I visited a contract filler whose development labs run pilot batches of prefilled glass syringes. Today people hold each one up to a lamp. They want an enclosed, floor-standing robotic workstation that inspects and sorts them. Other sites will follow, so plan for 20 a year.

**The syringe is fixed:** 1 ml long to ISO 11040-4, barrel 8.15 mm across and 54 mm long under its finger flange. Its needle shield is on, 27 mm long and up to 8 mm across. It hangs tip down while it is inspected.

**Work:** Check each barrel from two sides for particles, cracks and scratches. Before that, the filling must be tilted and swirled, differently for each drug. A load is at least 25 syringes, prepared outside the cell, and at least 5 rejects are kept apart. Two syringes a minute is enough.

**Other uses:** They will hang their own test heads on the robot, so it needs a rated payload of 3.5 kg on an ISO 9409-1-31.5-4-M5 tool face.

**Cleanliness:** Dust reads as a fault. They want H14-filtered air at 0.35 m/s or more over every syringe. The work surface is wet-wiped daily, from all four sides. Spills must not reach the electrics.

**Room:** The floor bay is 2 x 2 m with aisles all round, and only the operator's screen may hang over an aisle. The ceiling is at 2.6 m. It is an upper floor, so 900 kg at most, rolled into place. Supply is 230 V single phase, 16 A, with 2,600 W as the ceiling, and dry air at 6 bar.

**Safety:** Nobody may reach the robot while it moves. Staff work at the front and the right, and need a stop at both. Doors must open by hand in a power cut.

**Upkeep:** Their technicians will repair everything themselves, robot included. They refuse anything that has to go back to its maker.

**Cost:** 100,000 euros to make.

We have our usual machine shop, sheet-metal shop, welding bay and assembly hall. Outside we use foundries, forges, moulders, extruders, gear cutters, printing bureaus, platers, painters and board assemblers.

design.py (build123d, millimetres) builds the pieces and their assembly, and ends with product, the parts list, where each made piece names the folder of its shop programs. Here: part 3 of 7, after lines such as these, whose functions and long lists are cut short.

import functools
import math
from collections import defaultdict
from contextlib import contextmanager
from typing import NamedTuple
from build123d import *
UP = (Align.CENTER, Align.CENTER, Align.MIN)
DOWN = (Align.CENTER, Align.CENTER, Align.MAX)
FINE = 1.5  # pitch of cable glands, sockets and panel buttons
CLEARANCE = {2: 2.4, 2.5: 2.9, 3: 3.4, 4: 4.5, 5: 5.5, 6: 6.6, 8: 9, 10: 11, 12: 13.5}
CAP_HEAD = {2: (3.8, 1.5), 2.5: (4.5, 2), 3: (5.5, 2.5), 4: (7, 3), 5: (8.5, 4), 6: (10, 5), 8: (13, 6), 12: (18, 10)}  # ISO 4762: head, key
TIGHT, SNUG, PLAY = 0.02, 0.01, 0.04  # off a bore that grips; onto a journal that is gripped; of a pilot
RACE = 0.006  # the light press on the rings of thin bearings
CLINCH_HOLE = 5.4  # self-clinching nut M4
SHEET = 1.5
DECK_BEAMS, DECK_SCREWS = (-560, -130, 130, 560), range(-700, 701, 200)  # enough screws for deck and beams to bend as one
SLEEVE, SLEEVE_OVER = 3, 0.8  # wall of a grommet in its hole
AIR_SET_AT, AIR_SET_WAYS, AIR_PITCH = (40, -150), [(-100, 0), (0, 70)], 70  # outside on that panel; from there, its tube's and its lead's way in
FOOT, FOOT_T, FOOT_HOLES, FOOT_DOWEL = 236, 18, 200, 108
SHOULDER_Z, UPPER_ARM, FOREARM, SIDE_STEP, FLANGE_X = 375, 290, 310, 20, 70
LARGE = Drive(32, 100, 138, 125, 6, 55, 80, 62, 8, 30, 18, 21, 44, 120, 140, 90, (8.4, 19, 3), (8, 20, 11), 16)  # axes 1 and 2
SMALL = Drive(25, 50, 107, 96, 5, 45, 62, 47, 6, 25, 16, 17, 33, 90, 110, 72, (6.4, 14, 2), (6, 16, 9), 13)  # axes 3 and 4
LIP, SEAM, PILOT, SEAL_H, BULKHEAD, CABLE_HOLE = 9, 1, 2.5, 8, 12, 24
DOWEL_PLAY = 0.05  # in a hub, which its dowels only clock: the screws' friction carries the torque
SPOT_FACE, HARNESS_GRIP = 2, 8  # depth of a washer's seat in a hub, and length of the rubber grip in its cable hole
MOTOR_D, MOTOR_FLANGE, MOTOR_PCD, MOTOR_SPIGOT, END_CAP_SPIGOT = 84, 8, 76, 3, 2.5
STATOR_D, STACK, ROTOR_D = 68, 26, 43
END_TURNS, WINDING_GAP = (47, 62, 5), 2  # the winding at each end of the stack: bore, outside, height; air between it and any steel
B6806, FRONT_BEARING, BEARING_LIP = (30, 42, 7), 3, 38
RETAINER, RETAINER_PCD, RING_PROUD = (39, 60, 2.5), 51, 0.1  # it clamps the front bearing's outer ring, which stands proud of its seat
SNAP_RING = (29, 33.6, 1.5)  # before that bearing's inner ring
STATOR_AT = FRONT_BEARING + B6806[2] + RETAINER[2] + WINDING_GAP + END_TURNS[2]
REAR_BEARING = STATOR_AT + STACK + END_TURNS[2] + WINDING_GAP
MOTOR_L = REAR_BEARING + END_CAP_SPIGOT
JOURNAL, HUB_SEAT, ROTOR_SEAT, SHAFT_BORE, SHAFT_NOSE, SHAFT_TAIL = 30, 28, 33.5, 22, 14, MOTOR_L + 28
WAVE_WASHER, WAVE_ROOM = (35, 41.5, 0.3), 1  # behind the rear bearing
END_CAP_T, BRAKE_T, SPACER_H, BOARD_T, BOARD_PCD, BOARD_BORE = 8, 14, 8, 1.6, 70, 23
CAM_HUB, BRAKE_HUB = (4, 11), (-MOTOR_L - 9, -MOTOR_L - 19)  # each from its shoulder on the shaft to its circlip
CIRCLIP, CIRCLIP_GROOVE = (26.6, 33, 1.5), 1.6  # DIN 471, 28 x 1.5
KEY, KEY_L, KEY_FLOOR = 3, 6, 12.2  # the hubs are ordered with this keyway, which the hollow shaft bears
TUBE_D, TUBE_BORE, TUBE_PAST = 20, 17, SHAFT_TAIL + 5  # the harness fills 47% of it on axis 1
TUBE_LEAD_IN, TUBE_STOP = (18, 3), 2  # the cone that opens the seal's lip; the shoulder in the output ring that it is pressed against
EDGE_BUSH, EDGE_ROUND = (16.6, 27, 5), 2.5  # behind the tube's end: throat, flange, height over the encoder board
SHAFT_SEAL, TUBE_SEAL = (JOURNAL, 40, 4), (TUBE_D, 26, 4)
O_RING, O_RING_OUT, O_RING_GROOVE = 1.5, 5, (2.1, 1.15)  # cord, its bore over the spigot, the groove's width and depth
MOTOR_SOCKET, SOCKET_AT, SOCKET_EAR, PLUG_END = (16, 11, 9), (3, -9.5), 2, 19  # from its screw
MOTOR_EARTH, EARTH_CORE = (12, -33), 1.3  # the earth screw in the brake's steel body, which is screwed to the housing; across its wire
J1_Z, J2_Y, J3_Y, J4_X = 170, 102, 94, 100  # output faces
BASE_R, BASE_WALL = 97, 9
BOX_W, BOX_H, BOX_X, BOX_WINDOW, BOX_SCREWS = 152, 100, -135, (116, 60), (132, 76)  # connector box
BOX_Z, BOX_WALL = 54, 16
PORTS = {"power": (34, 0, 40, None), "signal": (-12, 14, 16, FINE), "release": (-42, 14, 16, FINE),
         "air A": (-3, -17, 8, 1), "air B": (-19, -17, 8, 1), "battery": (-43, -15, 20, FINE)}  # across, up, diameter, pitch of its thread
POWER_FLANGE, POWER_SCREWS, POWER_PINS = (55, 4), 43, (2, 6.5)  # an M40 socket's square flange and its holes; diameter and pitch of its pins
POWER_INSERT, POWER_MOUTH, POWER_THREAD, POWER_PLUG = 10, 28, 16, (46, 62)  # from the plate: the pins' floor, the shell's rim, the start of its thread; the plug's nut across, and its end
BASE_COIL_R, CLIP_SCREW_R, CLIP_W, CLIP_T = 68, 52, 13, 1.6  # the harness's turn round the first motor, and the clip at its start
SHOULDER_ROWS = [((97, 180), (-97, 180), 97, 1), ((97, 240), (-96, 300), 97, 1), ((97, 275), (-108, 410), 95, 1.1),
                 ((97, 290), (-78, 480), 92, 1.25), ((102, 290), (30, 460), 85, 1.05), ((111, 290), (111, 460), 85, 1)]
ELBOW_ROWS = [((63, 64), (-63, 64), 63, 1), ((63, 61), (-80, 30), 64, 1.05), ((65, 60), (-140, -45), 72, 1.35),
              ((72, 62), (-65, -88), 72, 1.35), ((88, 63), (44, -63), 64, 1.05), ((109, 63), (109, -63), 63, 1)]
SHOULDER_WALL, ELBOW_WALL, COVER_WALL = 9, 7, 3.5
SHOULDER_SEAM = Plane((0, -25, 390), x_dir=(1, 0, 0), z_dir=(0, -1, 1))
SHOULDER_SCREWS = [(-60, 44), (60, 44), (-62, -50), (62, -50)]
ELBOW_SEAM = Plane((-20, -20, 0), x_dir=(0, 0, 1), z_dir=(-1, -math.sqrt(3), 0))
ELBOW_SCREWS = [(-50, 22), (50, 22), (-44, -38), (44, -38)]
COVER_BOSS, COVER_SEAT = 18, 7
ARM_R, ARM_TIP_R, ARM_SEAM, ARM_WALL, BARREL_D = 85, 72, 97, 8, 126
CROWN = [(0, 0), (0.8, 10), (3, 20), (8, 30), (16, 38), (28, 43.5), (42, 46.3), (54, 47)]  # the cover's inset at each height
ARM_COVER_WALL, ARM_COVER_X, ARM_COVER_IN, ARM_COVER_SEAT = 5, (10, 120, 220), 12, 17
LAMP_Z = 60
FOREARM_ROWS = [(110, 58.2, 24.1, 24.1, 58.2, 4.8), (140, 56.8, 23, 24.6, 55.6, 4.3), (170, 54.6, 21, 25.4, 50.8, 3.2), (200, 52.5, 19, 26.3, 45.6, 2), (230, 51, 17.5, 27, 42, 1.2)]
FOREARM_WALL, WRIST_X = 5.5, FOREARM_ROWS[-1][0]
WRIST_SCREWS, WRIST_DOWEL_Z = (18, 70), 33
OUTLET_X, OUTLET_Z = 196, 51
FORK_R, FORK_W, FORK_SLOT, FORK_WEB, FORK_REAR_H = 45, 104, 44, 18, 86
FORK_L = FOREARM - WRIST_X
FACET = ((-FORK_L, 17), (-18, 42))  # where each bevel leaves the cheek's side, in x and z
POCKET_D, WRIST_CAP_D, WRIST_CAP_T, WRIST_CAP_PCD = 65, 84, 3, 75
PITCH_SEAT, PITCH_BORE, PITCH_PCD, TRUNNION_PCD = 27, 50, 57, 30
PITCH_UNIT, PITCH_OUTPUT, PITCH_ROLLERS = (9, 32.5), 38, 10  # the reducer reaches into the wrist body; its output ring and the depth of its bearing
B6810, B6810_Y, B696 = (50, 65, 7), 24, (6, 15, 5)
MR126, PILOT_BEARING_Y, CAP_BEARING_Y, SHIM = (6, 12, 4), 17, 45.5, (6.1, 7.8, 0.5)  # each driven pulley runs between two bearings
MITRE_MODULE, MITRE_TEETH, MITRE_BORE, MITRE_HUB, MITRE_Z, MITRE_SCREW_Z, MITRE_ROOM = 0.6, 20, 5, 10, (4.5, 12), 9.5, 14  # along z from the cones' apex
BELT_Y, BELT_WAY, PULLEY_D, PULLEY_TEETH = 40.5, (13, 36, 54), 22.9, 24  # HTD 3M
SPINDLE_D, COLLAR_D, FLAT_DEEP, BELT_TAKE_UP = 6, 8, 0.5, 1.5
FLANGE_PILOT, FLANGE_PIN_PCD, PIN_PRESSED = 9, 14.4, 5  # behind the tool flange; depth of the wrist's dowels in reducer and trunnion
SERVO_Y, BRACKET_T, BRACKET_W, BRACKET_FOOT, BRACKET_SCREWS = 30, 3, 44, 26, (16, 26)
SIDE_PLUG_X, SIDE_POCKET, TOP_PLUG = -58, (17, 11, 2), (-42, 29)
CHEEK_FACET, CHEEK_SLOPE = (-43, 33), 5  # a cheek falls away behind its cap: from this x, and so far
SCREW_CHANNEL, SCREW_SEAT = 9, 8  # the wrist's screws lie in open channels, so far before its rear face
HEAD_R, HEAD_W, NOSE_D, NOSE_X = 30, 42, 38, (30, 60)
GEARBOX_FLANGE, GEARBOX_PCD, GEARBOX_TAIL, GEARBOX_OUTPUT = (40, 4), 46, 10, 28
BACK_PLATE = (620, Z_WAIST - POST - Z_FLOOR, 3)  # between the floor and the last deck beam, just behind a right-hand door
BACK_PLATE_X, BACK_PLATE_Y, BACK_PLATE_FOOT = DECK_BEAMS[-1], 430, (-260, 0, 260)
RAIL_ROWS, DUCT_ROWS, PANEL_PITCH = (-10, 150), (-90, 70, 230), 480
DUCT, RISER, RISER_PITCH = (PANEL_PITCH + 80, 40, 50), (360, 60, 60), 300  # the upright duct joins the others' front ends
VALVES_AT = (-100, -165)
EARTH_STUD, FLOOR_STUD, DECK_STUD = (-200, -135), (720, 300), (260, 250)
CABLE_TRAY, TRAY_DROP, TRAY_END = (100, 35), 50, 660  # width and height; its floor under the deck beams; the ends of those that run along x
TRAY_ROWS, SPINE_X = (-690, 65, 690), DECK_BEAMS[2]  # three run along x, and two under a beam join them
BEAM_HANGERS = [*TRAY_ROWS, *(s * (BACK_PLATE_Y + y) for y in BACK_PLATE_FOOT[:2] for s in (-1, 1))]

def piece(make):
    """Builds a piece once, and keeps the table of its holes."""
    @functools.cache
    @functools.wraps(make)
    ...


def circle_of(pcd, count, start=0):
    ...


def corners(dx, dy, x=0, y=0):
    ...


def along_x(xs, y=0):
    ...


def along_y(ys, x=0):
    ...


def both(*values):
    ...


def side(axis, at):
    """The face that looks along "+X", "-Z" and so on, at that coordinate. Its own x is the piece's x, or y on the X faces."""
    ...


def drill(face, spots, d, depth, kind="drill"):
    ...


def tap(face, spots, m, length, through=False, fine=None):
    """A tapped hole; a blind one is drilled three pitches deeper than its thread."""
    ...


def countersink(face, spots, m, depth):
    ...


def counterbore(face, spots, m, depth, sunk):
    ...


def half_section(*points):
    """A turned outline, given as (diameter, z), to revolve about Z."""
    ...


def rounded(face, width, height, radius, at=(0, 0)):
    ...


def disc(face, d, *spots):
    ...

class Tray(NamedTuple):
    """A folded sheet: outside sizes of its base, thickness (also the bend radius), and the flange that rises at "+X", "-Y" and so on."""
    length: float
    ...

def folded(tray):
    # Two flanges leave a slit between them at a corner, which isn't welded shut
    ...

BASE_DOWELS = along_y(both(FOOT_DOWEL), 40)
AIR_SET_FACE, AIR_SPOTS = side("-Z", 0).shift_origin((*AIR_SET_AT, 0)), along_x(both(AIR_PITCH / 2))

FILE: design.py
# ================================================================ cabinet
@piece
def make_floor_unit(size, pitch):
    """A case that stands on two lugs, with air slots in its ends and sockets on its top."""
    length, width, height = size
    with BuildPart() as unit:
        extrude(rounded(Plane.XY, length, width, 5), amount=height)
        extrude(rounded(Plane.XY, pitch + 24, width - 40, 4), amount=2.5)
        for end in (side("+X", length / 2), side("-X", -length / 2)):
            for y in range(-2, 3):
                extrude(rounded(end, 8, height / 2, 3, (16 * y, end.y_dir.Z * height / 2)), amount=-3, mode=Mode.SUBTRACT)
        extrude(disc(Plane.XY.offset(height), 30, *along_y((-60, 0, 60), length / 2 - 30)), amount=12)
        drill(Plane.XY.offset(2.5), along_x(both(pitch / 2)), CLEARANCE[6], 2.5)
    return unit.part


# The back plate's own z runs back from its face, and its y points down.
BACK_TRAY = Tray(*BACK_PLATE, {"-X": 25, "+X": 25, "-Y": 40, "+Y": 40})
BACK_FOOT_IN = 26
PANEL_FACE = side("-Z", 0).shift_origin((RISER[1] / 2, 0, 0))  # its origin is the middle of the rails
RISER_AT = (-(DUCT[0] + RISER[1]) / 2, DUCT_ROWS[1])
RISER_OPENINGS = [(y - RISER_AT[1], hand) for y, hand in zip((*DUCT_ROWS, DUCT_ROWS[-1]), (-1, -1, -1, 1))]
RISER_SPOTS, VALVE_SPOTS = [(RISER_AT[0], RISER_AT[1] + y) for y in both(RISER_PITCH / 2)], [(VALVES_AT[0] + x, VALVES_AT[1]) for x, _ in AIR_SPOTS]
PANEL_NUTS = [(x, y) for x in both(PANEL_PITCH / 2) for y in RAIL_ROWS + DUCT_ROWS] + RISER_SPOTS + VALVE_SPOTS


@piece
def make_back_plate():
    t = BACK_PLATE[2]
    with BuildPart() as plate:
        add(folded(BACK_TRAY))
        drill(PANEL_FACE, PANEL_NUTS, CLINCH_HOLE, t)
        drill(PANEL_FACE, [EARTH_STUD], CLEARANCE[5], t)
        for s, axis in ((1, "+Y"), (-1, "-Y")):
            drill(side(axis, s * BACK_PLATE[1] / 2), along_x(BACK_PLATE_FOOT, -s * BACK_FOOT_IN), CLEARANCE[6], t)
    return plate.part


@piece
def make_din_rail():
    """Top-hat rail 35 x 7.5 to EN 60715."""
    with BuildPart() as rail:
        with BuildSketch(Plane.YZ):
            Polygon((-17.5, 7.5), (-17.5, 6.5), (-13.5, 6.5), (-13.5, 0), (13.5, 0), (13.5, 6.5), (17.5, 6.5), (17.5, 7.5), (12.5, 7.5), (12.5, 1), (-12.5, 1), (-12.5, 7.5), align=None)
        extrude(amount=PANEL_PITCH / 2 + 15, both=True)
        drill(Plane.XY.offset(1), along_x(both(PANEL_PITCH / 2)), CLEARANCE[4], 1)
    return rail.part


@piece
def make_duct(size, pitch, *openings):
    """Its fingers are broken out where another duct or a tray meets it: each opening is an x and a side."""
    # The ducts' lids aren't drawn
    length, width, height = size
    with BuildPart() as duct:
        Box(*size, align=UP)
        with Locations((0, 0, 2)):
            Box(length, width - 3, height, align=UP, mode=Mode.SUBTRACT)
        with Locations((0, 0, 14)):
            with GridLocations(40, 0, length // 40 - 1, 1):
                Box(10, width, height, align=UP, mode=Mode.SUBTRACT)
        for x, hand in openings:
            with Locations((x, hand * width / 2, 2)):
                Box(DUCT[1], 4, height, align=UP, mode=Mode.SUBTRACT)
        drill(Plane.XY.offset(2), along_x(both(pitch / 2)), CLEARANCE[4], 2)
    return duct.part


# The cable trays: from and to, their hangers, and the sides that are cut out where they meet the spine. The spine's two lie along y.
TRAY_HANGERS = tuple(x for x in DECK_BEAMS if x != SPINE_X)
SPINE_ENDS = [(a + CABLE_TRAY[0] / 2 + 1, b - CABLE_TRAY[0] / 2 - 1) for a, b in zip(TRAY_ROWS, TRAY_ROWS[1:])]
ROW_TRAYS = {"Front tray": (-TRAY_END, TRAY_END, TRAY_HANGERS, (1,)), "Middle tray": (-TRAY_END, TRAY_END, TRAY_HANGERS, (-1, 1)),
             "Back tray": (-TRAY_END, SPINE_X + CABLE_TRAY[0], TRAY_HANGERS[:2], (-1,))}
SPINE_TRAYS = {name: (a, b, tuple(y for y in BEAM_HANGERS if a < y < b), ()) for name, (a, b) in zip(("Front spine tray", "Back spine tray"), SPINE_ENDS)}


@piece
def make_cable_tray(start, end, hangers, open_sides):
    """The top of its floor is z = 0."""
    width, high = CABLE_TRAY
    with BuildPart() as tray:
        with Locations(((start + end) / 2, 0, -SHEET)):
            add(folded(Tray(end - start, width, SHEET, {"-Y": high, "+Y": high})))
        for s in open_sides:
            with Locations((SPINE_X, s * width / 2, 0)):
                Box(width, 4 * SHEET, high, align=UP, mode=Mode.SUBTRACT)
        drill(Plane.XY, along_x(hangers), CLEARANCE[6], SHEET)
    return tray.part


@piece
def make_rail_unit(width, depth):
    """A module that clips on the top-hat rail, with a terminal step above and below its nose."""
    with BuildPart() as unit:
        with BuildSketch(Plane.YZ):
            half = [(17, 4), (45, 4), (45, 0.65 * depth), (26, 0.65 * depth), (26, depth)]
            hook = [(17.55, 7.5), (17.55, 6.5), (17, 6.5)]
            Polygon(*hook, *half, *((-y, z) for y, z in (hook + half)[::-1]), align=None)
        extrude(amount=width / 2, both=True)
    return unit.part


@piece
def make_air_set():
    """Lockable inlet valve, filter regulator and pressure switch on one bracket."""
    with BuildPart() as air:
        extrude(rounded(Plane.XY, AIR_PITCH + 16, 40, 3), amount=3)
        extrude(rounded(Plane.XY, AIR_PITCH - 20, 40, 3), amount=20)
        extrude(rounded(Plane.XY.offset(20), AIR_PITCH - 20, 44, 4), amount=44)
        with Locations(Location((0, -15, 42), (90, 0, 0))):
            Cylinder(17, 130)
        extrude(disc(Plane.XY.offset(64), 36), amount=14)
        drill(Plane.XY.offset(3), AIR_SPOTS, CLEARANCE[4], 3)
    return air.part


@piece
def make_valve_block():
    with BuildPart() as valves:
        extrude(rounded(Plane.XY, AIR_PITCH + 16, 60, 3), amount=3)
        extrude(rounded(Plane.XY, AIR_PITCH - 14, 60, 3), amount=24)
        with GridLocations(13, 0, 4, 1):
            Box(11, 76, 54, align=UP)
        drill(Plane.XY.offset(3), AIR_SPOTS, CLEARANCE[4], 3)
    return valves.part


# ================================================================ joint cartridge of axes 1 to 4
def flange_spots(drive):
    return circle_of(drive.pcd, 8, 22.5)


def output_spots(drive):
    return circle_of(drive.out_pcd, 6)


def dowel_spots(drive):
    return circle_of(drive.out_pcd, 2, 30)


def seat_depth(drive):
    return drive.depth + MOTOR_FLANGE


def joint_seat(face, drive):
    """What the carrying link has for a joint whose output face is given: seal seat, shoulder, pilot bore and tapped holes."""
    seat, past = -seat_depth(drive), -seat_depth(drive) - BULKHEAD - 1
    cutter = half_section((0, LIP), (drive.mouth + 2, LIP), (drive.mouth, LIP - 1), (drive.mouth, seat), (MOTOR_D + 1, seat), (MOTOR_D, seat - 0.5), (MOTOR_D, past), (0, past))
    add(Solid.revolve(cutter, 360, Axis.Z).moved(face.location), mode=Mode.SUBTRACT)
    tap(face.offset(seat), flange_spots(drive), drive.screw, 15)


def joint_hub(face, drive):
    """What the driven link has there: the seal's land, a pilot recess, a cable hole, two dowel holes, and the screws' holes with their spot faces."""
    pin, length, pressed = drive.dowel
    hub = half_section((0, 0), (drive.output + 0.05, 0), (drive.output + 0.05, 0.5 - PILOT), (drive.output + 1.05, -PILOT), (drive.hub - 2, -PILOT), (drive.hub, 1 - PILOT), (drive.hub, drive.wall), (0, drive.wall))
    add(Solid.revolve(hub, 360, Axis.Z).moved(face.location))
    drill(face.reverse(), [(0, 0)], CABLE_HOLE, drive.wall + 1)
    drill(face.reverse(), output_spots(drive), CLEARANCE[drive.out_screw], drive.wall + 1)
    drill(face.reverse(), [(x, -y) for x, y in dowel_spots(drive)], pin + DOWEL_PLAY, length - pressed + 1, "ream")
    drill(face.offset(drive.wall), output_spots(drive), drive.washer[1] + 1, SPOT_FACE, "flat")


BEARING_SEAT = B6806[1] - RACE
RETAINER_SEAT, RETAINER_SPOTS = RING_PROUD - FRONT_BEARING - B6806[2], circle_of(RETAINER_PCD, 3)


def motor_housing_outline(drive):
    """From the seal's seat over the spigot and the flange at z = 0 back to the open end."""
    front, seat, turns_room = -FRONT_BEARING, RETAINER_SEAT, END_TURNS[1] + 2 * WINDING_GAP
    seal, seal_floor, spigot = SHAFT_SEAL[1], MOTOR_SPIGOT - SHAFT_SEAL[2], drive.spigot - PLAY
    return [(BEARING_LIP, seal_floor), (seal, seal_floor), (seal, MOTOR_SPIGOT - 0.4), (seal + 0.8, MOTOR_SPIGOT), (spigot - 1, MOTOR_SPIGOT), (spigot, MOTOR_SPIGOT - 0.5), (spigot, 0),
            (drive.flange - 1, 0), (drive.flange, -0.5), (drive.flange, -MOTOR_FLANGE), (MOTOR_D - PLAY, -MOTOR_FLANGE), (MOTOR_D - PLAY, 1 - MOTOR_L), (MOTOR_D - 2, -MOTOR_L),
            (STATOR_D + 1, -MOTOR_L), (STATOR_D, 0.5 - MOTOR_L), (STATOR_D, -STATOR_AT), (turns_room, -STATOR_AT), (turns_room, seat), (BEARING_SEAT + 1, seat), (BEARING_SEAT, seat + 0.5), (BEARING_SEAT, front), (BEARING_LIP, front)]


MOTOR_SPOTS, BOARD_SPOTS = circle_of(MOTOR_PCD, 3, 30), circle_of(BOARD_PCD, 3, 90)
MOTOR_LEADS = (0, -(STATOR_D / 2 - 7))  # hole for the stator's leads in end cap and brake


@piece
def make_motor_housing(drive):
    with BuildPart() as housing:
        revolve(half_section(*motor_housing_outline(drive)))
        drill(Plane.XY, flange_spots(drive), CLEARANCE[drive.screw], MOTOR_FLANGE)
        tap(side("-Z", -MOTOR_L), [(x, -y) for x, y in MOTOR_SPOTS], 3, 10)
        tap(side("-Z", RETAINER_SEAT), RETAINER_SPOTS, 3, 7)
    return housing.part


@piece
def make_bearing_retainer():
    bore, outside, t = RETAINER
    with BuildPart() as retainer:
        with BuildSketch():
            Circle(outside / 2)
            Circle(bore / 2, mode=Mode.SUBTRACT)
        extrude(amount=t)
        countersink(Plane.XY.offset(t), RETAINER_SPOTS, 3, t)
    return retainer.part


REAR_SEAT, REAR_FLOOR = B6806[1] + TIGHT, END_CAP_SPIGOT - B6806[2] - WAVE_ROOM  # the rear bearing slides, and a wave washer preloads both
END_CAP_OUTLINE = [(WAVE_WASHER[0] + 1, -END_CAP_T), (MOTOR_D - 2, -END_CAP_T), (MOTOR_D - 1, 0.5 - END_CAP_T), (MOTOR_D - 1, 0), (STATOR_D - PLAY, 0), (STATOR_D - PLAY, END_CAP_SPIGOT - 0.5), (STATOR_D - 1, END_CAP_SPIGOT),
                   (REAR_SEAT + 1, END_CAP_SPIGOT), (REAR_SEAT, END_CAP_SPIGOT - 0.5), (REAR_SEAT, REAR_FLOOR), (WAVE_WASHER[0] + 1, REAR_FLOOR)]


@piece
def make_end_cap():
    with BuildPart() as cap:
        revolve(half_section(*END_CAP_OUTLINE))
        drill(Plane.XY, MOTOR_SPOTS, CLEARANCE[3], END_CAP_T)
        drill(Plane.XY.offset(END_CAP_SPIGOT), [MOTOR_LEADS], 6, END_CAP_T + END_CAP_SPIGOT)
    return cap.part

@piece
def make_wave_washer():
    """Drawn 0.3 into the bearing's outer ring; free, it stands 3.3 high."""
    bore, outside, t = WAVE_WASHER
    crests = [(k * outside / 4, WAVE_ROOM * (k % 2)) for k in range(-3, 4)]
    with BuildPart() as washer:
        with BuildSketch(Plane.XZ):
            with BuildLine():
                for lift in (0, t):
                    Spline(*((x, z + lift) for x, z in crests), tangents=[(1, 0)] * len(crests))
                for x, z in (crests[0], crests[-1]):
                    Line((x, z), (x, z + t))
            make_face()
        extrude(amount=outside, both=True)
        Cylinder(outside / 2, 10, mode=Mode.INTERSECT)
        Cylinder(bore / 2, 10, mode=Mode.SUBTRACT)
    return washer.part


SHAFT_SHOULDERS = (-FRONT_BEARING - B6806[2], -REAR_BEARING)
GROUND = JOURNAL + SNUG
SEATED = HUB_SEAT - PLAY
SHAFT_OUTLINE = [(SHAFT_BORE, SHAFT_NOSE), (SEATED - 0.8, SHAFT_NOSE), (SEATED, SHAFT_NOSE - 0.4), (SEATED, CAM_HUB[0]), (GROUND - 0.6, CAM_HUB[0]), (GROUND, CAM_HUB[0] - 0.6),
                 (GROUND, SHAFT_SHOULDERS[0]), (ROTOR_SEAT, SHAFT_SHOULDERS[0]), (ROTOR_SEAT, SHAFT_SHOULDERS[1]), (GROUND, SHAFT_SHOULDERS[1]),
                 (GROUND, BRAKE_HUB[0] + 0.6), (GROUND - 0.6, BRAKE_HUB[0]), (SEATED, BRAKE_HUB[0]), (SEATED, 0.3 - SHAFT_TAIL), (SEATED - 0.6, -SHAFT_TAIL),
                 (TUBE_SEAL[1] + 0.6, -SHAFT_TAIL), (TUBE_SEAL[1], 0.3 - SHAFT_TAIL), (TUBE_SEAL[1], TUBE_SEAL[2] - SHAFT_TAIL), (SHAFT_BORE, TUBE_SEAL[2] - SHAFT_TAIL)]
SHAFT_JOURNALS = [(GROUND, BRAKE_HUB[0], SHAFT_SHOULDERS[1]), (GROUND, SHAFT_SHOULDERS[0], CAM_HUB[0])]
KEYS_AT = (sum(CAM_HUB) / 2, sum(BRAKE_HUB) / 2)
SHAFT_GROOVES = [(CIRCLIP[0], CAM_HUB[1]), (SNAP_RING[0], -FRONT_BEARING), (CIRCLIP[0], BRAKE_HUB[1] - CIRCLIP_GROOVE)]  # diameter, and from z upward


def keyway(z):
    with BuildSketch(side("+X", HUB_SEAT / 2 + 1), mode=Mode.PRIVATE) as slot:
        with Locations((0, z)):
            SlotOverall(KEY_L, KEY - TIGHT, rotation=90)
    return slot.sketch


def hub_keyway():
    with Locations((HUB_SEAT / 2, 0)):
        Box(2 * (KEY_FLOOR + KEY - HUB_SEAT / 2) + 0.4, KEY + 0.02, 200, mode=Mode.SUBTRACT)


@piece
def make_key():
    with BuildPart() as key:
        with BuildSketch():
            SlotOverall(KEY_L, KEY, rotation=90)
        extrude(amount=KEY)
    return key.part


@piece
def make_rotor_shaft():
    with BuildPart() as shaft:
        revolve(half_section(*SHAFT_OUTLINE))
        for d, z in SHAFT_GROOVES:
            revolve(half_section((d, z), (ROTOR_SEAT, z), (ROTOR_SEAT, z + CIRCLIP_GROOVE), (d, z + CIRCLIP_GROOVE)), mode=Mode.SUBTRACT)
        for z in KEYS_AT:
            extrude(keyway(z), amount=KEY_FLOOR - HUB_SEAT / 2 - 1, mode=Mode.SUBTRACT)
    return shaft.part


@piece
def make_circlip():
    bore, outside, t = CIRCLIP
    eyes = along_y(both(3), -outside / 2)
    with BuildPart() as clip:
        with BuildSketch():
            Circle(outside / 2)
            with Locations(*eyes):
                Circle(2.2)
                Circle(1, mode=Mode.SUBTRACT)
            Circle(bore / 2, mode=Mode.SUBTRACT)
            Rectangle(outside, 1.2, align=(Align.MAX, Align.CENTER), mode=Mode.SUBTRACT)
        extrude(amount=t)
    return clip.part


@piece
def make_snap_ring():
    bore, outside, t = SNAP_RING
    with BuildPart() as ring:
        with BuildSketch():
            Circle(outside / 2)
            Circle(bore / 2, mode=Mode.SUBTRACT)
            Rectangle(outside, 3, align=(Align.MAX, Align.CENTER), mode=Mode.SUBTRACT)
        extrude(amount=t)
    return ring.part


@piece
def make_shaft_seal(land, seat, high):
    """As it is sold: larger than its seat, and its lip smaller than the land. It is open toward the grease, at +z."""
    with BuildPart() as seal:
        revolve(half_section((seat + 0.2, 0), (seat + 0.2, high), (seat - 1.6, high), (seat - 1.6, 1.2), (land + 2.6, 1.2), (land + 1.6, high - 0.6), (land - 0.4, high - 0.6), (land - 0.4, high - 1.2), (land + 1, 0)))
    return seal.part


@piece
def make_o_ring(bore, cord):
    with BuildPart() as ring:
        Torus((bore + cord) / 2, cord / 2)
    return ring.part


SOCKET_MOUTH = Plane((SOCKET_AT[0] + MOTOR_SOCKET[0] / 2, SOCKET_AT[1], MOTOR_SOCKET[2] / 2), x_dir=(0, 1, 0), z_dir=(1, 0, 0))


def plug_nose():
    """One corner is cut off, as a key."""
    with BuildSketch(SOCKET_MOUTH, mode=Mode.PRIVATE) as nose:
        Polygon((-4.5, -3.5), (4.5, -3.5), (4.5, 1.5), (2.5, 3.5), (-4.5, 3.5), align=None)
    return nose.sketch


@piece
def make_motor_socket():
    """It ends the short leads of a winding and its brake."""
    with BuildPart() as socket:
        extrude(rounded(Plane.XY, *MOTOR_SOCKET[:2], 0.5, SOCKET_AT), amount=MOTOR_SOCKET[2])
        extrude(rounded(Plane.XY, 7, 10, 1, (0, -1.5)), amount=SOCKET_EAR)
        extrude(plug_nose(), amount=-7, mode=Mode.SUBTRACT)
        drill(Plane.XY.offset(SOCKET_EAR), [(0, 0)], CLEARANCE[3], SOCKET_EAR)
    return socket.part


@piece
def make_motor_plug():
    """It is small enough to be drawn through the joints' tubes."""
    with BuildPart() as plug:
        extrude(rounded(SOCKET_MOUTH, 10, 8, 1), amount=PLUG_END - SOCKET_MOUTH.origin.X)
        extrude(plug_nose(), amount=-7)
    return plug.part


def tube_length(drive):
    return TUBE_PAST + drive.depth - TUBE_STOP


def tube_outline(drive):
    """From the cone at the motor's back, z = 0, to the end that is pressed into the output ring."""
    (tip, cone), end = TUBE_LEAD_IN, tube_length(drive)
    return [(TUBE_BORE, 0), (tip, 0), (TUBE_D, cone), (TUBE_D, end - 0.5), (TUBE_D - 1, end), (TUBE_BORE, end)]


@piece
def make_cable_tube(drive):
    with BuildPart() as tube:
        revolve(half_section(*tube_outline(drive)))
    return tube.part


@piece
def make_edge_bush():
    """It stands still in the encoder board, whose back is z = 0, and keeps the harness off the rim of the turning tube."""
    (throat, flange, high), room, neck = EDGE_BUSH, TUBE_D + 0.8, BOARD_BORE - 0.2
    with BuildPart() as bush:
        revolve(half_section((room, BOARD_T), (neck, BOARD_T), (neck, 0), (flange, 0), (flange, -high), (throat, -high), (throat, -2), (room, -2)))
        fillet(bush.edges().filter_by(GeomType.CIRCLE).group_by(Axis.Z)[0].sort_by(SortBy.RADIUS)[0], EDGE_ROUND)
    return bush.part


@piece
def make_harness_grip(drive):
    """A slit rubber sleeve. It is laid round the bundle, and squeezes it when it is pushed down the hub's cable hole onto the output ring."""
    outside = CABLE_HOLE + SLEEVE_OVER
    with BuildPart() as grip:
        revolve(half_section((drive.harness, 0), (CABLE_HOLE - 1, 0), (outside, 1.5), (outside, HARNESS_GRIP), (drive.harness, HARNESS_GRIP)))
    return grip.part


@piece
def make_harness_clip():
    """A rubber-lined P-clip round the bundle; its tab lies on z = 0, with the screw at the origin."""
    loop = (0, BASE_COIL_R - CLIP_SCREW_R, LARGE.harness / 2 + CLIP_T)
    with BuildPart() as clip:
        with Locations((0, -6, 0)):
            Box(CLIP_W, loop[1] + 6, CLIP_T, align=(Align.CENTER, Align.MIN, Align.MIN))
        with Locations(Location(loop, (0, 90, 0))):
            Cylinder(LARGE.harness / 2 + CLIP_T - 0.1, CLIP_W)
            Cylinder(LARGE.harness / 2, CLIP_W, mode=Mode.SUBTRACT)
        drill(Plane.XY.offset(CLIP_T), [(0, 0)], CLEARANCE[5], CLIP_T)
    return clip.part


@piece
def make_encoder_board():
    with BuildPart() as board:
        with BuildSketch():
            Circle(MOTOR_D / 2 - 2)
            Circle(BOARD_BORE / 2, mode=Mode.SUBTRACT)
        extrude(amount=BOARD_T)
        drill(Plane.XY.offset(BOARD_T), BOARD_SPOTS, 3.2, BOARD_T)
        drill(Plane.XY.offset(BOARD_T), [MOTOR_LEADS], 8, BOARD_T)
    return board.part


@piece
def make_output_ring(drive):
    """It is ordered with a shouldered seat for the cable tube, and two reamed holes."""
    seat, (pin, _, pressed) = TUBE_D - TIGHT, drive.dowel
    with BuildPart() as ring:
        revolve(half_section((TUBE_BORE + 1, 0), (drive.output - 1, 0), (drive.output, -0.5), (drive.output, -drive.bearing), (seat + 1, -drive.bearing), (seat, 0.5 - drive.bearing),
                             (seat, -TUBE_STOP), (TUBE_BORE, -TUBE_STOP), (TUBE_BORE, -0.5)))
        tap(Plane.XY, output_spots(drive), drive.out_screw, drive.bearing - 6)
        drill(Plane.XY, dowel_spots(drive), pin - TIGHT, pressed, "ream")
    return ring.part


@piece
def make_roller_ring(drive):
    with BuildPart() as ring:
        revolve(half_section((drive.output + 0.1, -3), (drive.flange, -3), (drive.flange, -drive.bearing), (drive.output + 0.1, -drive.bearing)))
        drill(Plane.XY.offset(-3), flange_spots(drive), CAP_HEAD[drive.screw][0] + 0.5, drive.screw + 0.5)
        drill(Plane.XY.offset(-3), flange_spots(drive), CLEARANCE[drive.screw], drive.bearing)
    return ring.part


@piece
def make_circular_spline(drive):
    """Its back has the recess for the motor's spigot, and an O-ring's groove."""
    back, groove, (wide, deep) = -drive.depth, drive.spigot + O_RING_OUT, O_RING_GROOVE
    recess, teeth = back + MOTOR_SPIGOT + 0.3, back + CAM_HUB[1] + 1
    with BuildPart() as spline:
        revolve(half_section((drive.output + 4, -drive.bearing), (drive.flange, -drive.bearing), (drive.flange, back), (drive.spigot, back), (drive.spigot, recess),
                             (drive.output - 0.6, recess), (drive.output - 0.6, teeth), (drive.output + 4, teeth)))
        revolve(half_section((groove, back), (groove + 2 * wide, back), (groove + 2 * wide, back + deep), (groove, back + deep)), mode=Mode.SUBTRACT)
        drill(Plane.XY.offset(-drive.bearing), flange_spots(drive), CLEARANCE[drive.screw], drive.depth)
    return spline.part


@piece
def make_flexspline(drive):
    floor, rim, bore = -drive.bearing - 1.5, CAM_HUB[0] - drive.depth, TUBE_D + 4
    with BuildPart() as cup:
        revolve(half_section((bore, -drive.bearing), (drive.output - 1, -drive.bearing), (drive.output - 1, rim), (drive.output - 3, rim), (drive.output - 3, floor), (bore, floor)))
    return cup.part


@piece
def make_wave_generator(drive):
    back, front = (z - drive.depth for z in CAM_HUB)
    with BuildPart() as cam:
        revolve(half_section((HUB_SEAT, front), (drive.output - 4.2, front), (drive.output - 3.2, front - 0.5), (drive.output - 3.2, back), (HUB_SEAT, back)))
        hub_keyway()
    return cam.part


@piece
def make_stator(bore, outside, length, end_turns=None):
    with BuildPart() as stator:
        Cylinder(outside / 2 - 0.025, length, align=DOWN)
        Cylinder(bore / 2, length, align=DOWN, mode=Mode.SUBTRACT)
        with PolarLocations(bore / 2 + 0.5, 12, 15):
            Box(4, 2, length, align=DOWN, mode=Mode.SUBTRACT)
        if end_turns:
            inner, outer, high = end_turns
            for z in (0, -length - high):
                revolve(half_section((inner, z), (outer, z), (outer, z + high), (inner, z + high)))
    return stator.part


@piece
def make_brake():
    with BuildPart() as brake:
        revolve(half_section((46.2, 0), (MOTOR_D - 1, 0), (MOTOR_D - 1, -BRAKE_T), (40, -BRAKE_T), (40, -5.2), (46.2, -5.2)))
        counterbore(side("-Z", -BRAKE_T), [(x, -y) for x, y in MOTOR_SPOTS], 3, BRAKE_T, 4)
        tap(side("-Z", -BRAKE_T), [(x, -y) for x, y in (*BOARD_SPOTS, MOTOR_EARTH)], 3, 7)
        drill(Plane.XY, [MOTOR_LEADS], 6, BRAKE_T)
    return brake.part


@piece
def make_brake_disc():
    with BuildPart() as hub:
        revolve(half_section((HUB_SEAT, -1), (46, -1), (46, -5), (36, -5), (36, -11), (HUB_SEAT, -11)))
        hub_keyway()
    return hub.part


@piece
def make_lip_seal(drive):
    """As it is sold: larger than its seat, and its lip smaller than the land."""
    with BuildPart() as seal:
        revolve(half_section((drive.mouth + 0.4, 0), (drive.mouth + 0.4, SEAL_H), (drive.hub + 2, SEAL_H), (drive.hub - 0.8, 3), (drive.hub - 0.8, 2), (drive.hub + 4, 2), (drive.hub + 6, SEAL_H - 2), (drive.mouth - 4, SEAL_H - 2), (drive.mouth - 4, 0)))
    return seal.part


# ================================================================ links
J1_FACE = Plane((0, 0, J1_Z))  # in base and shoulder
J2_FACE = Plane((0, J2_Y, SHOULDER_Z), x_dir=(1, 0, 0), z_dir=(0, 1, 0))  # in the shoulder; it is the upper arm's own XY
J3_FACE = Plane((UPPER_ARM, 0, J3_Y - J2_Y), x_dir=(1, 0, 0), z_dir=(0, 0, -1))  # in the upper arm
J3_HUB = Plane((0, J3_Y - SIDE_STEP, 0), x_dir=(0, 0, 1), z_dir=(0, -1, 0))  # in the elbow
J4_FACE = side("+X", J4_X)  # in elbow and forearm
BOX_FACE = Plane((BOX_X, 0, BOX_Z), x_dir=(0, -1, 0), z_dir=(-1, 0, 0))
BASE_ROOF, CLIP_SPOT = side("-Z", J1_Z - seat_depth(LARGE) - BULKHEAD), (0, CLIP_SCREW_R)
DRAFT = 1.5


def block(face, depth, width=600, height=600, at=(0, 0)):
    """All that lies over a face, or under it if depth is negative."""
    return Solid.make_box(width, height, abs(depth), Plane((at[0] - width / 2, at[1] - height / 2, min(depth, 0)))).moved(face.location)


@functools.cache
def base_skin():
    top = J1_Z + LIP
    with BuildPart(mode=Mode.PRIVATE) as skin:
        extrude(rounded(Plane.XY, FOOT, FOOT, 20), amount=FOOT_T, taper=DRAFT)
        Cone(BASE_R + top * math.tan(math.radians(DRAFT)), BASE_R, top, align=UP)
        fillet(skin.edges().filter_by(GeomType.CIRCLE).filter_by(lambda e: e.radius > BASE_R and abs(e.center().Z - FOOT_T) < 0.01), 5)
        extrude(rounded(Plane.XY, 100, BOX_W + 6, 12, (BOX_X + 46, 0)), amount=BOX_H, taper=DRAFT)
    return skin.part


@functools.cache
def base_room():
    with BuildPart(mode=Mode.PRIVATE) as room:
        Cone(BASE_R - BASE_WALL + 4.5, BASE_R - BASE_WALL + 1.5, BASE_ROOF.origin.Z, align=UP)
        fillet(room.edges().group_by(Axis.Z)[-1], 8)
        extrude(rounded(Plane.XY, 80, BOX_W - 28, 8, (BOX_X + 52, 0)), amount=BOX_H - 10, taper=DRAFT)
    return room.part


@piece
def make_base():
    with BuildPart() as base:
        add(base_skin())
        add(base_room(), mode=Mode.SUBTRACT)
        add(block(BOX_FACE, 20), mode=Mode.SUBTRACT)
        extrude(rounded(BOX_FACE, *BOX_WINDOW, 11), amount=-BOX_WALL, mode=Mode.SUBTRACT)
        joint_seat(J1_FACE, LARGE)
        tap(BOX_FACE, corners(*BOX_SCREWS), 4, 9)
        tap(BASE_ROOF, [CLIP_SPOT], 5, BULKHEAD, through=True)
        counterbore(Plane.XY.offset(FOOT_T), corners(FOOT_HOLES, FOOT_HOLES), 12, FOOT_T, 2)
        drill(side("-Z", 0), BASE_DOWELS, 8.05, 10, "ream")
    return base.part


@piece
def make_connector_plate():
    with BuildPart() as plate:
        extrude(rounded(Plane.XY, BOX_SCREWS[0] + 14, BOX_SCREWS[1] + 14, 6), amount=5)
        drill(Plane.XY.offset(5), corners(*BOX_SCREWS), CLEARANCE[4], 5)
        (*middle, shell, _), *threaded = PORTS.values()
        drill(Plane.XY.offset(5), [middle], shell + 0.5, 5, "bore")
        tap(Plane.XY.offset(5), corners(POWER_SCREWS, POWER_SCREWS, *middle), 4, 5, through=True)
        for x, y, m, pitch in threaded:
            tap(Plane.XY.offset(5), [(x, y)], m, 5, through=True, fine=pitch)
    return plate.part


POWER_SHELL = PORTS["power"][2]
POWER_PIN_SPOTS, POWER_KEY = [*circle_of(2 * POWER_PINS[1], 6), *circle_of(4 * POWER_PINS[1], 12)], (0, POWER_SHELL / 2 - 3)


@piece
def make_power_socket():
    """Its 19 pins stand in a keyed shell: three for each motor, and the earth in the middle, which is longer and mates first."""
    (wide, t), floor = POWER_FLANGE, Plane.XY.offset(POWER_INSERT)
    with BuildPart() as socket:
        extrude(rounded(Plane.XY, wide, wide, 5), amount=t)
        revolve(half_section((0, -8), (POWER_SHELL, -8), (POWER_SHELL, POWER_MOUTH - 1), (POWER_SHELL - 2, POWER_MOUTH), (POWER_SHELL - 5, POWER_MOUTH), (POWER_SHELL - 5, POWER_INSERT), (0, POWER_INSERT)))
        extrude(rounded(floor, 3, 3, 0.5, POWER_KEY), amount=POWER_MOUTH - POWER_INSERT - 1)
        extrude(disc(floor, POWER_PINS[0], *POWER_PIN_SPOTS), amount=10)
        extrude(disc(floor, POWER_PINS[0]), amount=12)
        drill(Plane.XY.offset(t), corners(POWER_SCREWS, POWER_SCREWS), CLEARANCE[4], t)
    return socket.part


@piece
def make_power_plug():
    """It ends the controller's motor cable, and lies as the socket does."""
    # Its coupling nut turns on it, and is drawn as one piece with it
    (nut, end), insert, floor = POWER_PLUG, POWER_SHELL - 5.4, Plane.XY.offset(POWER_INSERT)
    with BuildPart() as plug:
        revolve(half_section((0, POWER_INSERT), (insert, POWER_INSERT), (insert, POWER_MOUTH), (POWER_SHELL, POWER_MOUTH), (POWER_SHELL, POWER_THREAD), (nut, POWER_THREAD),
                             (nut, 38), (insert, 40), (insert, end - 10), (24, end - 8), (24, end), (0, end)))
        extrude(rounded(floor, 3.4, 3.4, 0.5, POWER_KEY), amount=POWER_MOUTH - POWER_INSERT, mode=Mode.SUBTRACT)
        extrude(disc(floor, POWER_PINS[0] + 0.1, (0, 0), *POWER_PIN_SPOTS), amount=13, mode=Mode.SUBTRACT)
    return plug.part


RELEASE_DEEP, BATTERY_DEEP = 24, 30


@piece
def make_brake_release():
    """Its knob is turned to an axis, and opens that brake while it is pressed."""
    with BuildPart() as switch:
        revolve(half_section((0, -RELEASE_DEEP), (14, -RELEASE_DEEP), (14, -8), (16, -8), (16, 0), (22, 0), (22, 4), (12, 4), (12, 6), (17, 6), (16, 16), (0, 16)))
        extrude(rounded(Plane.XY.offset(16), 3, 14, 1), amount=3)
    return switch.part


@piece
def make_battery_holder():
    """The cell comes out under a cap with a coin slot."""
    with BuildPart() as holder:
        revolve(half_section((0, -BATTERY_DEEP), (18, -BATTERY_DEEP), (18, -8), (20, -8), (20, 0), (24, 0), (24, 3), (21, 3), (21, 8), (0, 8)))
        extrude(rounded(Plane.XY.offset(8), 14, 2, 0.5), amount=-2, mode=Mode.SUBTRACT)
    return holder.part


def bent_link(rows, place, wall=0.0):
    """A smooth skin, drawn by ovals that fan round a bend; place(u, v, w) gives the point in the piece. With a wall, the room inside."""
    faces = []
    for toward, across in corners(2, 2):
        net, weights = [], []
        for k, (inner, outer, half, full) in enumerate(rows):
            middle, reach = (Vector(*inner) + Vector(*outer)) / 2, (Vector(*outer) - Vector(*inner)) / 2
            rim, width = middle + (reach - reach.normalized() * wall * (1.1 if 0 < k < len(rows) - 1 else 1)) * toward, (half - wall) * across
            net.append([place(rim.X, rim.Y, 0), place(rim.X, rim.Y, width), place(middle.X, middle.Y, width)])
            weights.append([1, full * math.sqrt(0.5), 1])
        faces.append(Face.make_bezier_surface(net, weights))
    rims = [edge for face in faces for edge in face.edges()]
    for inner, outer, half, full in (rows[0], rows[-1]):
        end = Plane(place(*inner, 0), x_dir=place(0, 0, 1), z_dir=Vector(place(*(a - b for a, b in zip(outer, inner)), 0)).cross(Vector(place(0, 0, 1))))
        faces.append(Face(Wire([edge for edge in rims if all(abs(end.to_local_coords(edge @ t).Z) < 1e-5 for t in (0, 0.5, 1))])))
    return Solid(Shell(faces)).fix()


@functools.cache
def shoulder_loft(wall=0.0):
    return bent_link(SHOULDER_ROWS, lambda y, z, x: (x, y, z), wall)


@functools.cache
def elbow_loft(wall=0.0):
    return bent_link(ELBOW_ROWS, lambda x, y, z: (x, y, z), wall)


def seam_bosses(seam, spots, depth):
    """Cast bosses under a cover's screws, each on a rib that runs out to the wall."""
    with BuildSketch(seam, mode=Mode.PRIVATE) as bosses:
        for x, y in spots:
            SlotCenterPoint((x * 1.2, y * 1.2), (x, y), COVER_BOSS)
    return [Solid.extrude(face, -seam.z_dir * depth) for face in bosses.sketch.faces()]


@functools.cache
def shoulder_room():
    with BuildPart(mode=Mode.PRIVATE) as room:
        add(shoulder_loft(SHOULDER_WALL))
        extrude(disc(J1_FACE.offset(LARGE.wall + 1), LARGE.out_pcd + LARGE.washer[1] + 5), amount=SHOULDER_Z)  # the way of the spot facer and the key
        add(block(J1_FACE.offset(LARGE.wall), -50), mode=Mode.SUBTRACT)
        add(block(J2_FACE.offset(-seat_depth(LARGE) - BULKHEAD), 120, 300, 200, (0, -19)), mode=Mode.SUBTRACT)
        add(block(SHOULDER_SEAM, 200), mode=Mode.SUBTRACT)
        add(seam_bosses(SHOULDER_SEAM, SHOULDER_SCREWS, 18), mode=Mode.SUBTRACT)
    return room.part


@piece
def make_shoulder():
    with BuildPart() as shoulder:
        add(shoulder_loft())
        add(block(SHOULDER_SEAM, 200), mode=Mode.SUBTRACT)
        add(shoulder_room(), mode=Mode.SUBTRACT)
        joint_hub(J1_FACE, LARGE)
        joint_seat(J2_FACE, LARGE)
        tap(SHOULDER_SEAM, SHOULDER_SCREWS, 4, 11)
    return shoulder.part


@functools.cache
def elbow_room():
    with BuildPart(mode=Mode.PRIVATE) as room:
        add(elbow_loft(ELBOW_WALL))
        add(block(J3_HUB.offset(SMALL.wall), -50), mode=Mode.SUBTRACT)
        add(block(J4_FACE.offset(-seat_depth(SMALL) - BULKHEAD), 120), mode=Mode.SUBTRACT)
        add(block(ELBOW_SEAM, 200), mode=Mode.SUBTRACT)
        add(seam_bosses(ELBOW_SEAM, ELBOW_SCREWS, 16), mode=Mode.SUBTRACT)
    return room.part


@piece
def make_elbow():
    with BuildPart() as elbow:
        add(elbow_loft())
        add(block(ELBOW_SEAM, 200), mode=Mode.SUBTRACT)
        add(elbow_room(), mode=Mode.SUBTRACT)
        joint_hub(J3_HUB, SMALL)
        joint_seat(J4_FACE, SMALL)
        tap(ELBOW_SEAM, ELBOW_SCREWS, 4, 11)
    return elbow.part


def domed_cover(loft_of, seam, spots):
    """The part of a link's skin beyond its seam, with a column for each screw."""
    with BuildPart(mode=Mode.PRIVATE) as room:
        add(loft_of(COVER_WALL))
        add(seam_bosses(seam.offset(90), spots, 95), mode=Mode.SUBTRACT)
    with BuildPart(mode=Mode.PRIVATE) as cover:
        add(loft_of())
        add(block(seam, 200), mode=Mode.INTERSECT)
        add(room.part, mode=Mode.SUBTRACT)
        drill(seam.offset(100), spots, 9, 100 - COVER_SEAT)
        drill(seam.offset(COVER_SEAT), spots, CLEARANCE[4], COVER_SEAT)
    return cover.part


@piece
def make_shoulder_cover():
    with BuildPart() as cover:
        add(domed_cover(shoulder_loft, SHOULDER_SEAM, SHOULDER_SCREWS))
    return cover.part


@piece
def make_elbow_cover():
    with BuildPart() as cover:
        add(domed_cover(elbow_loft, ELBOW_SEAM, ELBOW_SCREWS))
    return cover.part


ARM_LEAN = math.asin((ARM_R - ARM_TIP_R) / UPPER_ARM)
ARM_COVER_SPOTS = [(x, s * (ARM_R - ARM_COVER_IN - x * math.tan(ARM_LEAN))) for x in ARM_COVER_X for s in (-1, 1)]
LAMP_FACE = Plane((UPPER_ARM - 10, 2.5 - ARM_TIP_R, LAMP_Z), x_dir=(1, 0, 0), z_dir=(0, -1, 0))


def arm_outline(inset, z):
    """The upper arm seen along its axes: two round ends and their tangents."""
    big, small = ARM_R - inset, ARM_TIP_R - inset
    sin, cos = math.sin(ARM_LEAN), math.cos(ARM_LEAN)
    a, b = (big * sin, big * cos), (UPPER_ARM + small * sin, small * cos)
    with BuildSketch(Plane.XY.offset(z), mode=Mode.PRIVATE) as outline:
        with BuildLine():
            ThreePointArc(a, (-big, 0), (a[0], -a[1]))
            Line((a[0], -a[1]), (b[0], -b[1]))
            ThreePointArc((b[0], -b[1]), (UPPER_ARM + small, 0), b)
            Line(b, a)
        make_face()
    return outline.sketch.face()


def drafted(depth):
    return depth * math.tan(math.radians(DRAFT))


@functools.cache
def upper_arm_skin():
    floor, nose = LIP + SEAM, J3_Y - J2_Y - LIP
    with BuildPart(mode=Mode.PRIVATE) as skin:
        extrude(arm_outline(drafted(ARM_SEAM - floor), floor), amount=ARM_SEAM - floor, taper=-DRAFT)
        fillet(skin.edges().group_by(Axis.Z)[0], 5)
        with Locations((UPPER_ARM, 0, nose)):
            Cone(BARREL_D / 2, BARREL_D / 2 + drafted(40), 40, align=UP)
    return skin.part


@functools.cache
def upper_arm_room():
    deep, bulkhead = ARM_SEAM - LARGE.wall, J3_Y - J2_Y + seat_depth(SMALL) + BULKHEAD
    with BuildPart(mode=Mode.PRIVATE) as room:
        extrude(arm_outline(ARM_WALL + drafted(deep), LARGE.wall), amount=deep, taper=-DRAFT)
        fillet(room.edges().group_by(Axis.Z)[0], 4)
        with Locations((UPPER_ARM, 0)):
            Cone(BARREL_D / 2 + 6, BARREL_D / 2 + 4.5, bulkhead, align=UP, mode=Mode.SUBTRACT)
        with Locations(*ARM_COVER_SPOTS):
            Cone(10.5, 8, ARM_SEAM, align=UP, mode=Mode.SUBTRACT)
    return room.part


@piece
def make_upper_arm():
    with BuildPart() as arm:
        add(upper_arm_skin())
        add(upper_arm_room(), mode=Mode.SUBTRACT)
        joint_hub(Plane.XY, LARGE)
        joint_seat(J3_FACE, SMALL)
        tap(Plane.XY.offset(ARM_SEAM), ARM_COVER_SPOTS, 5, 12)
        drill(LAMP_FACE.offset(5), [(0, 0)], 28, 5, "flat")
        tap(LAMP_FACE, [(0, 0)], 16, 10, through=True, fine=FINE)
    return arm.part


@functools.cache
def arm_cover_loft(wall=0):
    high = CROWN[-1][1]
    return Solid.make_loft([arm_outline(inset + wall * (1 - inset / 90), z * (high - wall) / high).outer_wire() for inset, z in CROWN])


@functools.cache
def arm_cover_room():
    with BuildPart(mode=Mode.PRIVATE) as room:
        add(arm_cover_loft(ARM_COVER_WALL))
        for x, y in ARM_COVER_SPOTS:
            extrude(rounded(Plane.XY, 16, 32, 6, (x, y + math.copysign(8, y))), amount=50, taper=-DRAFT, mode=Mode.SUBTRACT)
    return room.part


@piece
def make_arm_cover():
    with BuildPart() as cover:
        add(arm_cover_loft())
        add(arm_cover_room(), mode=Mode.SUBTRACT)
        counterbore(Plane.XY.offset(44), ARM_COVER_SPOTS, 5, 44, 44 - ARM_COVER_SEAT)
    return cover.part


@piece
def make_arm_lamp():
    with BuildPart() as lamp:
        revolve(half_section((0, -7), (16, -7), (16, 0), (26, 0), (26, 5), (22, 5), (21, 18), (0, 18)))
        with Locations((0, 0, 18)):
            Sphere(10.4)
    return lamp.part


@functools.cache
def forearm_loft(wall=0.0):
    wires = []
    for x, side_y, side_z, top_y, top_z, bulge in FOREARM_ROWS:
        quarter = [(side_y - wall * 0.92, side_z - wall * 0.38), (top_y - wall * 0.38, top_z - wall * 0.92)]
        half = quarter + [(-y, z) for y, z in quarter[::-1]]
        points = [Vector(x, y, z) for y, z in half + [(-y, -z) for y, z in half]]
        arcs = [Edge.make_three_point_arc(a, (a + b) / 2 + (b - a).cross(Vector(1, 0, 0)).normalized() * bulge * (1 - wall / 60), b) for a, b in zip(points, points[1:] + points[:1])]
        wires.append(Wire(arcs))
    return Solid.make_loft(wires)


@functools.cache
def forearm_room():
    with BuildPart(mode=Mode.PRIVATE) as room:
        add(forearm_loft(FOREARM_WALL))
        add(block(J4_FACE.offset(SMALL.wall), -50), mode=Mode.SUBTRACT)
        for z in both(WRIST_DOWEL_Z + 10.5):
            extrude(rounded(side("+X", WRIST_X), WRIST_SCREWS[0] + 14, 30, 5, (0, z)), amount=-20, mode=Mode.SUBTRACT)
    return room.part


@functools.cache
def forearm_skin():
    with BuildPart(mode=Mode.PRIVATE) as skin:
        add(forearm_loft())
        with Locations((OUTLET_X, 0, OUTLET_Z)):
            Cone(17, 15, 9, align=DOWN)
    return skin.part


@piece
def make_forearm():
    with BuildPart() as forearm:
        add(forearm_skin())
        add(forearm_room(), mode=Mode.SUBTRACT)
        joint_hub(J4_FACE, SMALL)
        tap(side("+X", WRIST_X), corners(*WRIST_SCREWS), 5, 14)
        drill(side("+X", WRIST_X), along_y(both(WRIST_DOWEL_Z)), 4 - TIGHT, 7, "ream")
        tap(Plane.XY.offset(OUTLET_Z), [(OUTLET_X, 0)], 16, 13, through=True, fine=FINE)
    return forearm.part


OUTLET_NOSE = Pos(0, 0, 38) * Rot(0, 60, 0)


@piece
def make_air_outlet():
    """A black conduit elbow that leads the two tubes out toward the tool."""
    with BuildPart() as outlet:
        revolve(half_section((0, -7), (16, -7), (16, 0), (26, 0), (26, 6), (20, 6), (20, 30), (0, 30)))
        with Locations(OUTLET_NOSE * Pos(0, 0, -14)):
            Cylinder(18, 34, align=UP)
            Cylinder(14, 56, align=UP)
        with Locations(OUTLET_NOSE * Pos(0, 0, -9)):
            Cylinder(10, 60, align=UP, mode=Mode.SUBTRACT)
        Cylinder(5, 76, mode=Mode.SUBTRACT)
    return outlet.part


# ================================================================ wrist: x along the forearm or the tool, y along axis 5
PITCH_SPOTS, CAP_SPOTS = circle_of(PITCH_PCD, 6, 30), circle_of(WRIST_CAP_PCD, 2, 60)
TRUNNION_SPOTS = circle_of(TRUNNION_PCD, 2, 60) + circle_of(TRUNNION_PCD, 2, 120)
PITCH_DOWELS, FLANGE_PINS = circle_of(TRUNNION_PCD, 2, 90), circle_of(FLANGE_PIN_PCD, 3, 60)
CHEEKS = [side("+Y", FORK_W / 2), side("-Y", -FORK_W / 2)]
FORK_TOP, FORK_UNDER, CHANNEL_DEEP = side("+Z", FORK_R), side("-Z", -FORK_R), FORK_R - WRIST_SCREWS[1] / 2


def fork_outline():
    with BuildSketch(Plane.XZ, mode=Mode.PRIVATE) as outline:
        with BuildLine():
            Polyline((0, FORK_R), (-FORK_L, FORK_REAR_H / 2), (-FORK_L, -FORK_REAR_H / 2), (0, -FORK_R))
            ThreePointArc((0, -FORK_R), (FORK_R, 0), (0, FORK_R))
        make_face()
    return outline.sketch


def fork_slot(face):
    length = FORK_L - FORK_WEB + FORK_R + 10
    return rounded(face, length, FORK_SLOT, 8.5, (FORK_WEB - FORK_L + length / 2, 0))


def facet_plane(y, z):
    """The 45 degree bevel on the fork's corner toward y and z (each 1 or -1)."""
    a, b = (Vector(x, y * FORK_W / 2, z * high) for x, high in FACET)
    run = (b - a).normalized()
    return Plane(a, x_dir=run, z_dir=Vector(-abs(run.Z), y, z * run.X))


def belt_way(y):
    return rounded(side("-X", -FORK_L), *BELT_WAY[:2], BELT_WAY[0] / 2 - 0.1, (y, 0))


def cheek_facet(cheek):
    start, length = CHEEK_FACET
    return Plane(cheek.location * Pos(start, 0) * Rot(0, -CHEEK_SLOPE, 0) * Pos(-length, 0))


def side_pocket(cheek):
    length, width, _ = SIDE_POCKET
    return rounded(cheek, length, width, width / 2 - 0.1, (SIDE_PLUG_X + (length - width) / 2, 0))


def screw_channels(face):
    length = FORK_WEB - SCREW_SEAT + SCREW_CHANNEL
    return [rounded(face, length, SCREW_CHANNEL, 3.1, (SCREW_SEAT - FORK_L + length / 2, y)) for y in both(WRIST_SCREWS[0] / 2)]


@piece
def make_fork():
    rear, deep = side("-X", -FORK_L), FORK_W / 2
    with BuildPart() as fork:
        extrude(fork_outline(), amount=deep, both=True)
        extrude(fork_slot(FORK_TOP), amount=-2 * FORK_R, mode=Mode.SUBTRACT)
        add([block(facet_plane(y, z), 40) for y, z in corners(2, 2)], mode=Mode.SUBTRACT)
        for cheek, seat, bore in zip(CHEEKS, (PITCH_SEAT, B6810_Y), (PITCH_BORE, POCKET_D - 4)):
            extrude(disc(cheek, WRIST_CAP_D), amount=-WRIST_CAP_T, mode=Mode.SUBTRACT)
            extrude(disc(cheek, POCKET_D - RACE), amount=seat - deep, mode=Mode.SUBTRACT)
            extrude(disc(cheek, bore), amount=-deep, mode=Mode.SUBTRACT)
            tap(cheek.offset(-WRIST_CAP_T), CAP_SPOTS, 3, 7)
            add(block(cheek_facet(cheek), 10, FORK_L, 2 * FORK_R, (FORK_L / 2, 0)), mode=Mode.SUBTRACT)
            extrude(side_pocket(cheek), amount=-SIDE_POCKET[2], mode=Mode.SUBTRACT)
            tap(cheek.offset(-SIDE_POCKET[2]), [(SIDE_PLUG_X, 0)], 5, 6, through=True)
        for y in both(BELT_Y):
            extrude(belt_way(y), amount=-BELT_WAY[2], mode=Mode.SUBTRACT)
        tap(side("+Y", PITCH_SEAT), PITCH_SPOTS, 3, PITCH_SEAT - FORK_SLOT / 2, through=True)
        drill(rear, corners(*WRIST_SCREWS), CLEARANCE[5], SCREW_SEAT)
        drill(side("+X", FORK_WEB + 1 - FORK_L), corners(*WRIST_SCREWS), SCREW_CHANNEL + 1, FORK_WEB + 1 - SCREW_SEAT, "flat")
        for channel in screw_channels(FORK_TOP) + screw_channels(FORK_UNDER):
            extrude(channel, amount=-CHANNEL_DEEP, mode=Mode.SUBTRACT)
        drill(rear, along_y(both(WRIST_DOWEL_Z)), 4.05, 7, "ream")
        tap(rear, corners(2 * BRACKET_SCREWS[0], BRACKET_SCREWS[1]), 4, 9)
        drill(FORK_TOP, along_y(both(TOP_PLUG[1]), TOP_PLUG[0]), 8, 6, "flat")
        tap(FORK_TOP.offset(-6), along_y(both(TOP_PLUG[1]), TOP_PLUG[0]), 4, 8)
    return fork.part


CAP_INSIDE, CAP_BOSS = -WRIST_CAP_T - 1.5, CAP_BEARING_Y - FORK_W / 2
CAP_SEAT, CAP_FLOOR, CAP_RELIEF = CAP_BOSS + MR126[2], CAP_BOSS + MR126[2] + 0.6, 10
WRIST_CAP_OUTLINE = [(0, 0), (WRIST_CAP_D - 1.2, 0), (WRIST_CAP_D - 0.2, -0.5), (WRIST_CAP_D - 0.2, -WRIST_CAP_T), (POCKET_D - PLAY, -WRIST_CAP_T), (POCKET_D - PLAY, CAP_INSIDE + 0.4), (POCKET_D - 0.8, CAP_INSIDE),
                     (MR126[1] + 6, CAP_INSIDE), (MR126[1] + 6, CAP_BOSS), (MR126[1] + 0.6, CAP_BOSS), (MR126[1] - RACE, CAP_BOSS + 0.3), (MR126[1] - RACE, CAP_SEAT),
                     (CAP_RELIEF, CAP_SEAT), (CAP_RELIEF, CAP_FLOOR), (0, CAP_FLOOR)]


@piece
def make_wrist_cap():
    with BuildPart() as cap:
        revolve(half_section(*WRIST_CAP_OUTLINE))
        countersink(Plane.XY, CAP_SPOTS, 3, WRIST_CAP_T)
    return cap.part


def head_outline():
    with BuildSketch(Plane.XZ, mode=Mode.PRIVATE) as outline:
        Circle(HEAD_R)
        Rectangle(HEAD_R + 5, NOSE_D + 2, align=(Align.MIN, Align.CENTER))
        fillet(outline.vertices().filter_by(lambda v: 0 < v.X < HEAD_R and v.Y != 0), 6.5)
        split(bisect_by=Plane.YZ.offset(NOSE_X[0]), keep=Keep.BOTTOM)
    return outline.sketch

GEARBOX_SPOTS, PITCH_RECESS = circle_of(GEARBOX_PCD, 4, 45), PITCH_BORE + 1


@piece
def make_wrist_body():
    front, flank, floor = side("+X", NOSE_X[0]), side("-Y", -HEAD_W / 2), side("+Y", PITCH_UNIT[0])
    with BuildPart() as head:
        extrude(head_outline(), amount=HEAD_W / 2, both=True)
        extrude(disc(floor, PITCH_RECESS), amount=HEAD_W, mode=Mode.SUBTRACT)
        drill(front, [(0, 0)], MITRE_ROOM - 0.2, NOSE_X[0] + MITRE_ROOM / 2 + 1, "flat")
        drill(front, [(0, 0)], MITRE_ROOM, GEARBOX_TAIL + 2, "ream")
        drill(flank, [(0, 0)], MITRE_ROOM - 0.5, HEAD_W / 2)
        drill(flank, TRUNNION_SPOTS, CLEARANCE[3], HEAD_W / 2 + PITCH_UNIT[0])
        drill(flank, PITCH_DOWELS, 4.02, HEAD_W / 2 + PITCH_UNIT[0] + 1, "ream")
        tap(front, GEARBOX_SPOTS, 3, 7)
    return head.part


TRUNNION_H = B6810_Y + B6810[2] - HEAD_W / 2
TRUNNION_SEAT = TRUNNION_H + 2  # the small bearing goes in from the inside, up to here
TRUNNION_OUTLINE = [(B696[1] + 1, 0), (B6810[0] - 1, 0), (B6810[0] + SNUG, 0.5), (B6810[0] + SNUG, TRUNNION_H), (B6810[0] + 4, TRUNNION_H), (B6810[0] + 4, TRUNNION_H + 3),
                    (12.5, TRUNNION_H + 3), (12.5, TRUNNION_SEAT), (B696[1] - RACE, TRUNNION_SEAT), (B696[1] - RACE, 0.5)]


@piece
def make_trunnion():
    with BuildPart() as trunnion:
        revolve(half_section(*TRUNNION_OUTLINE))
        counterbore(Plane.XY.offset(TRUNNION_H + 3), TRUNNION_SPOTS, 3, TRUNNION_H + 3, 5)
        drill(side("-Z", 0), PITCH_DOWELS, 4 - TIGHT, PIN_PRESSED, "ream")
    return trunnion.part


def spindle_flat(start, end, d=SPINDLE_D):
    with Locations((FLAT_DEEP - d / 2, 0, start)):
        Box(1, d, end - start, align=(Align.MAX, Align.CENTER, Align.MIN), mode=Mode.SUBTRACT)


PULLEY_FLAT, MITRE_FLAT, SPINDLE_END = (BELT_Y - 3, BELT_Y + 3), (MITRE_SCREW_Z - 2, MITRE_SCREW_Z + 2), CAP_BEARING_Y + MR126[2]
SLIDING = SPINDLE_D - SNUG  # the journal that a wrist cap's bearing slides onto
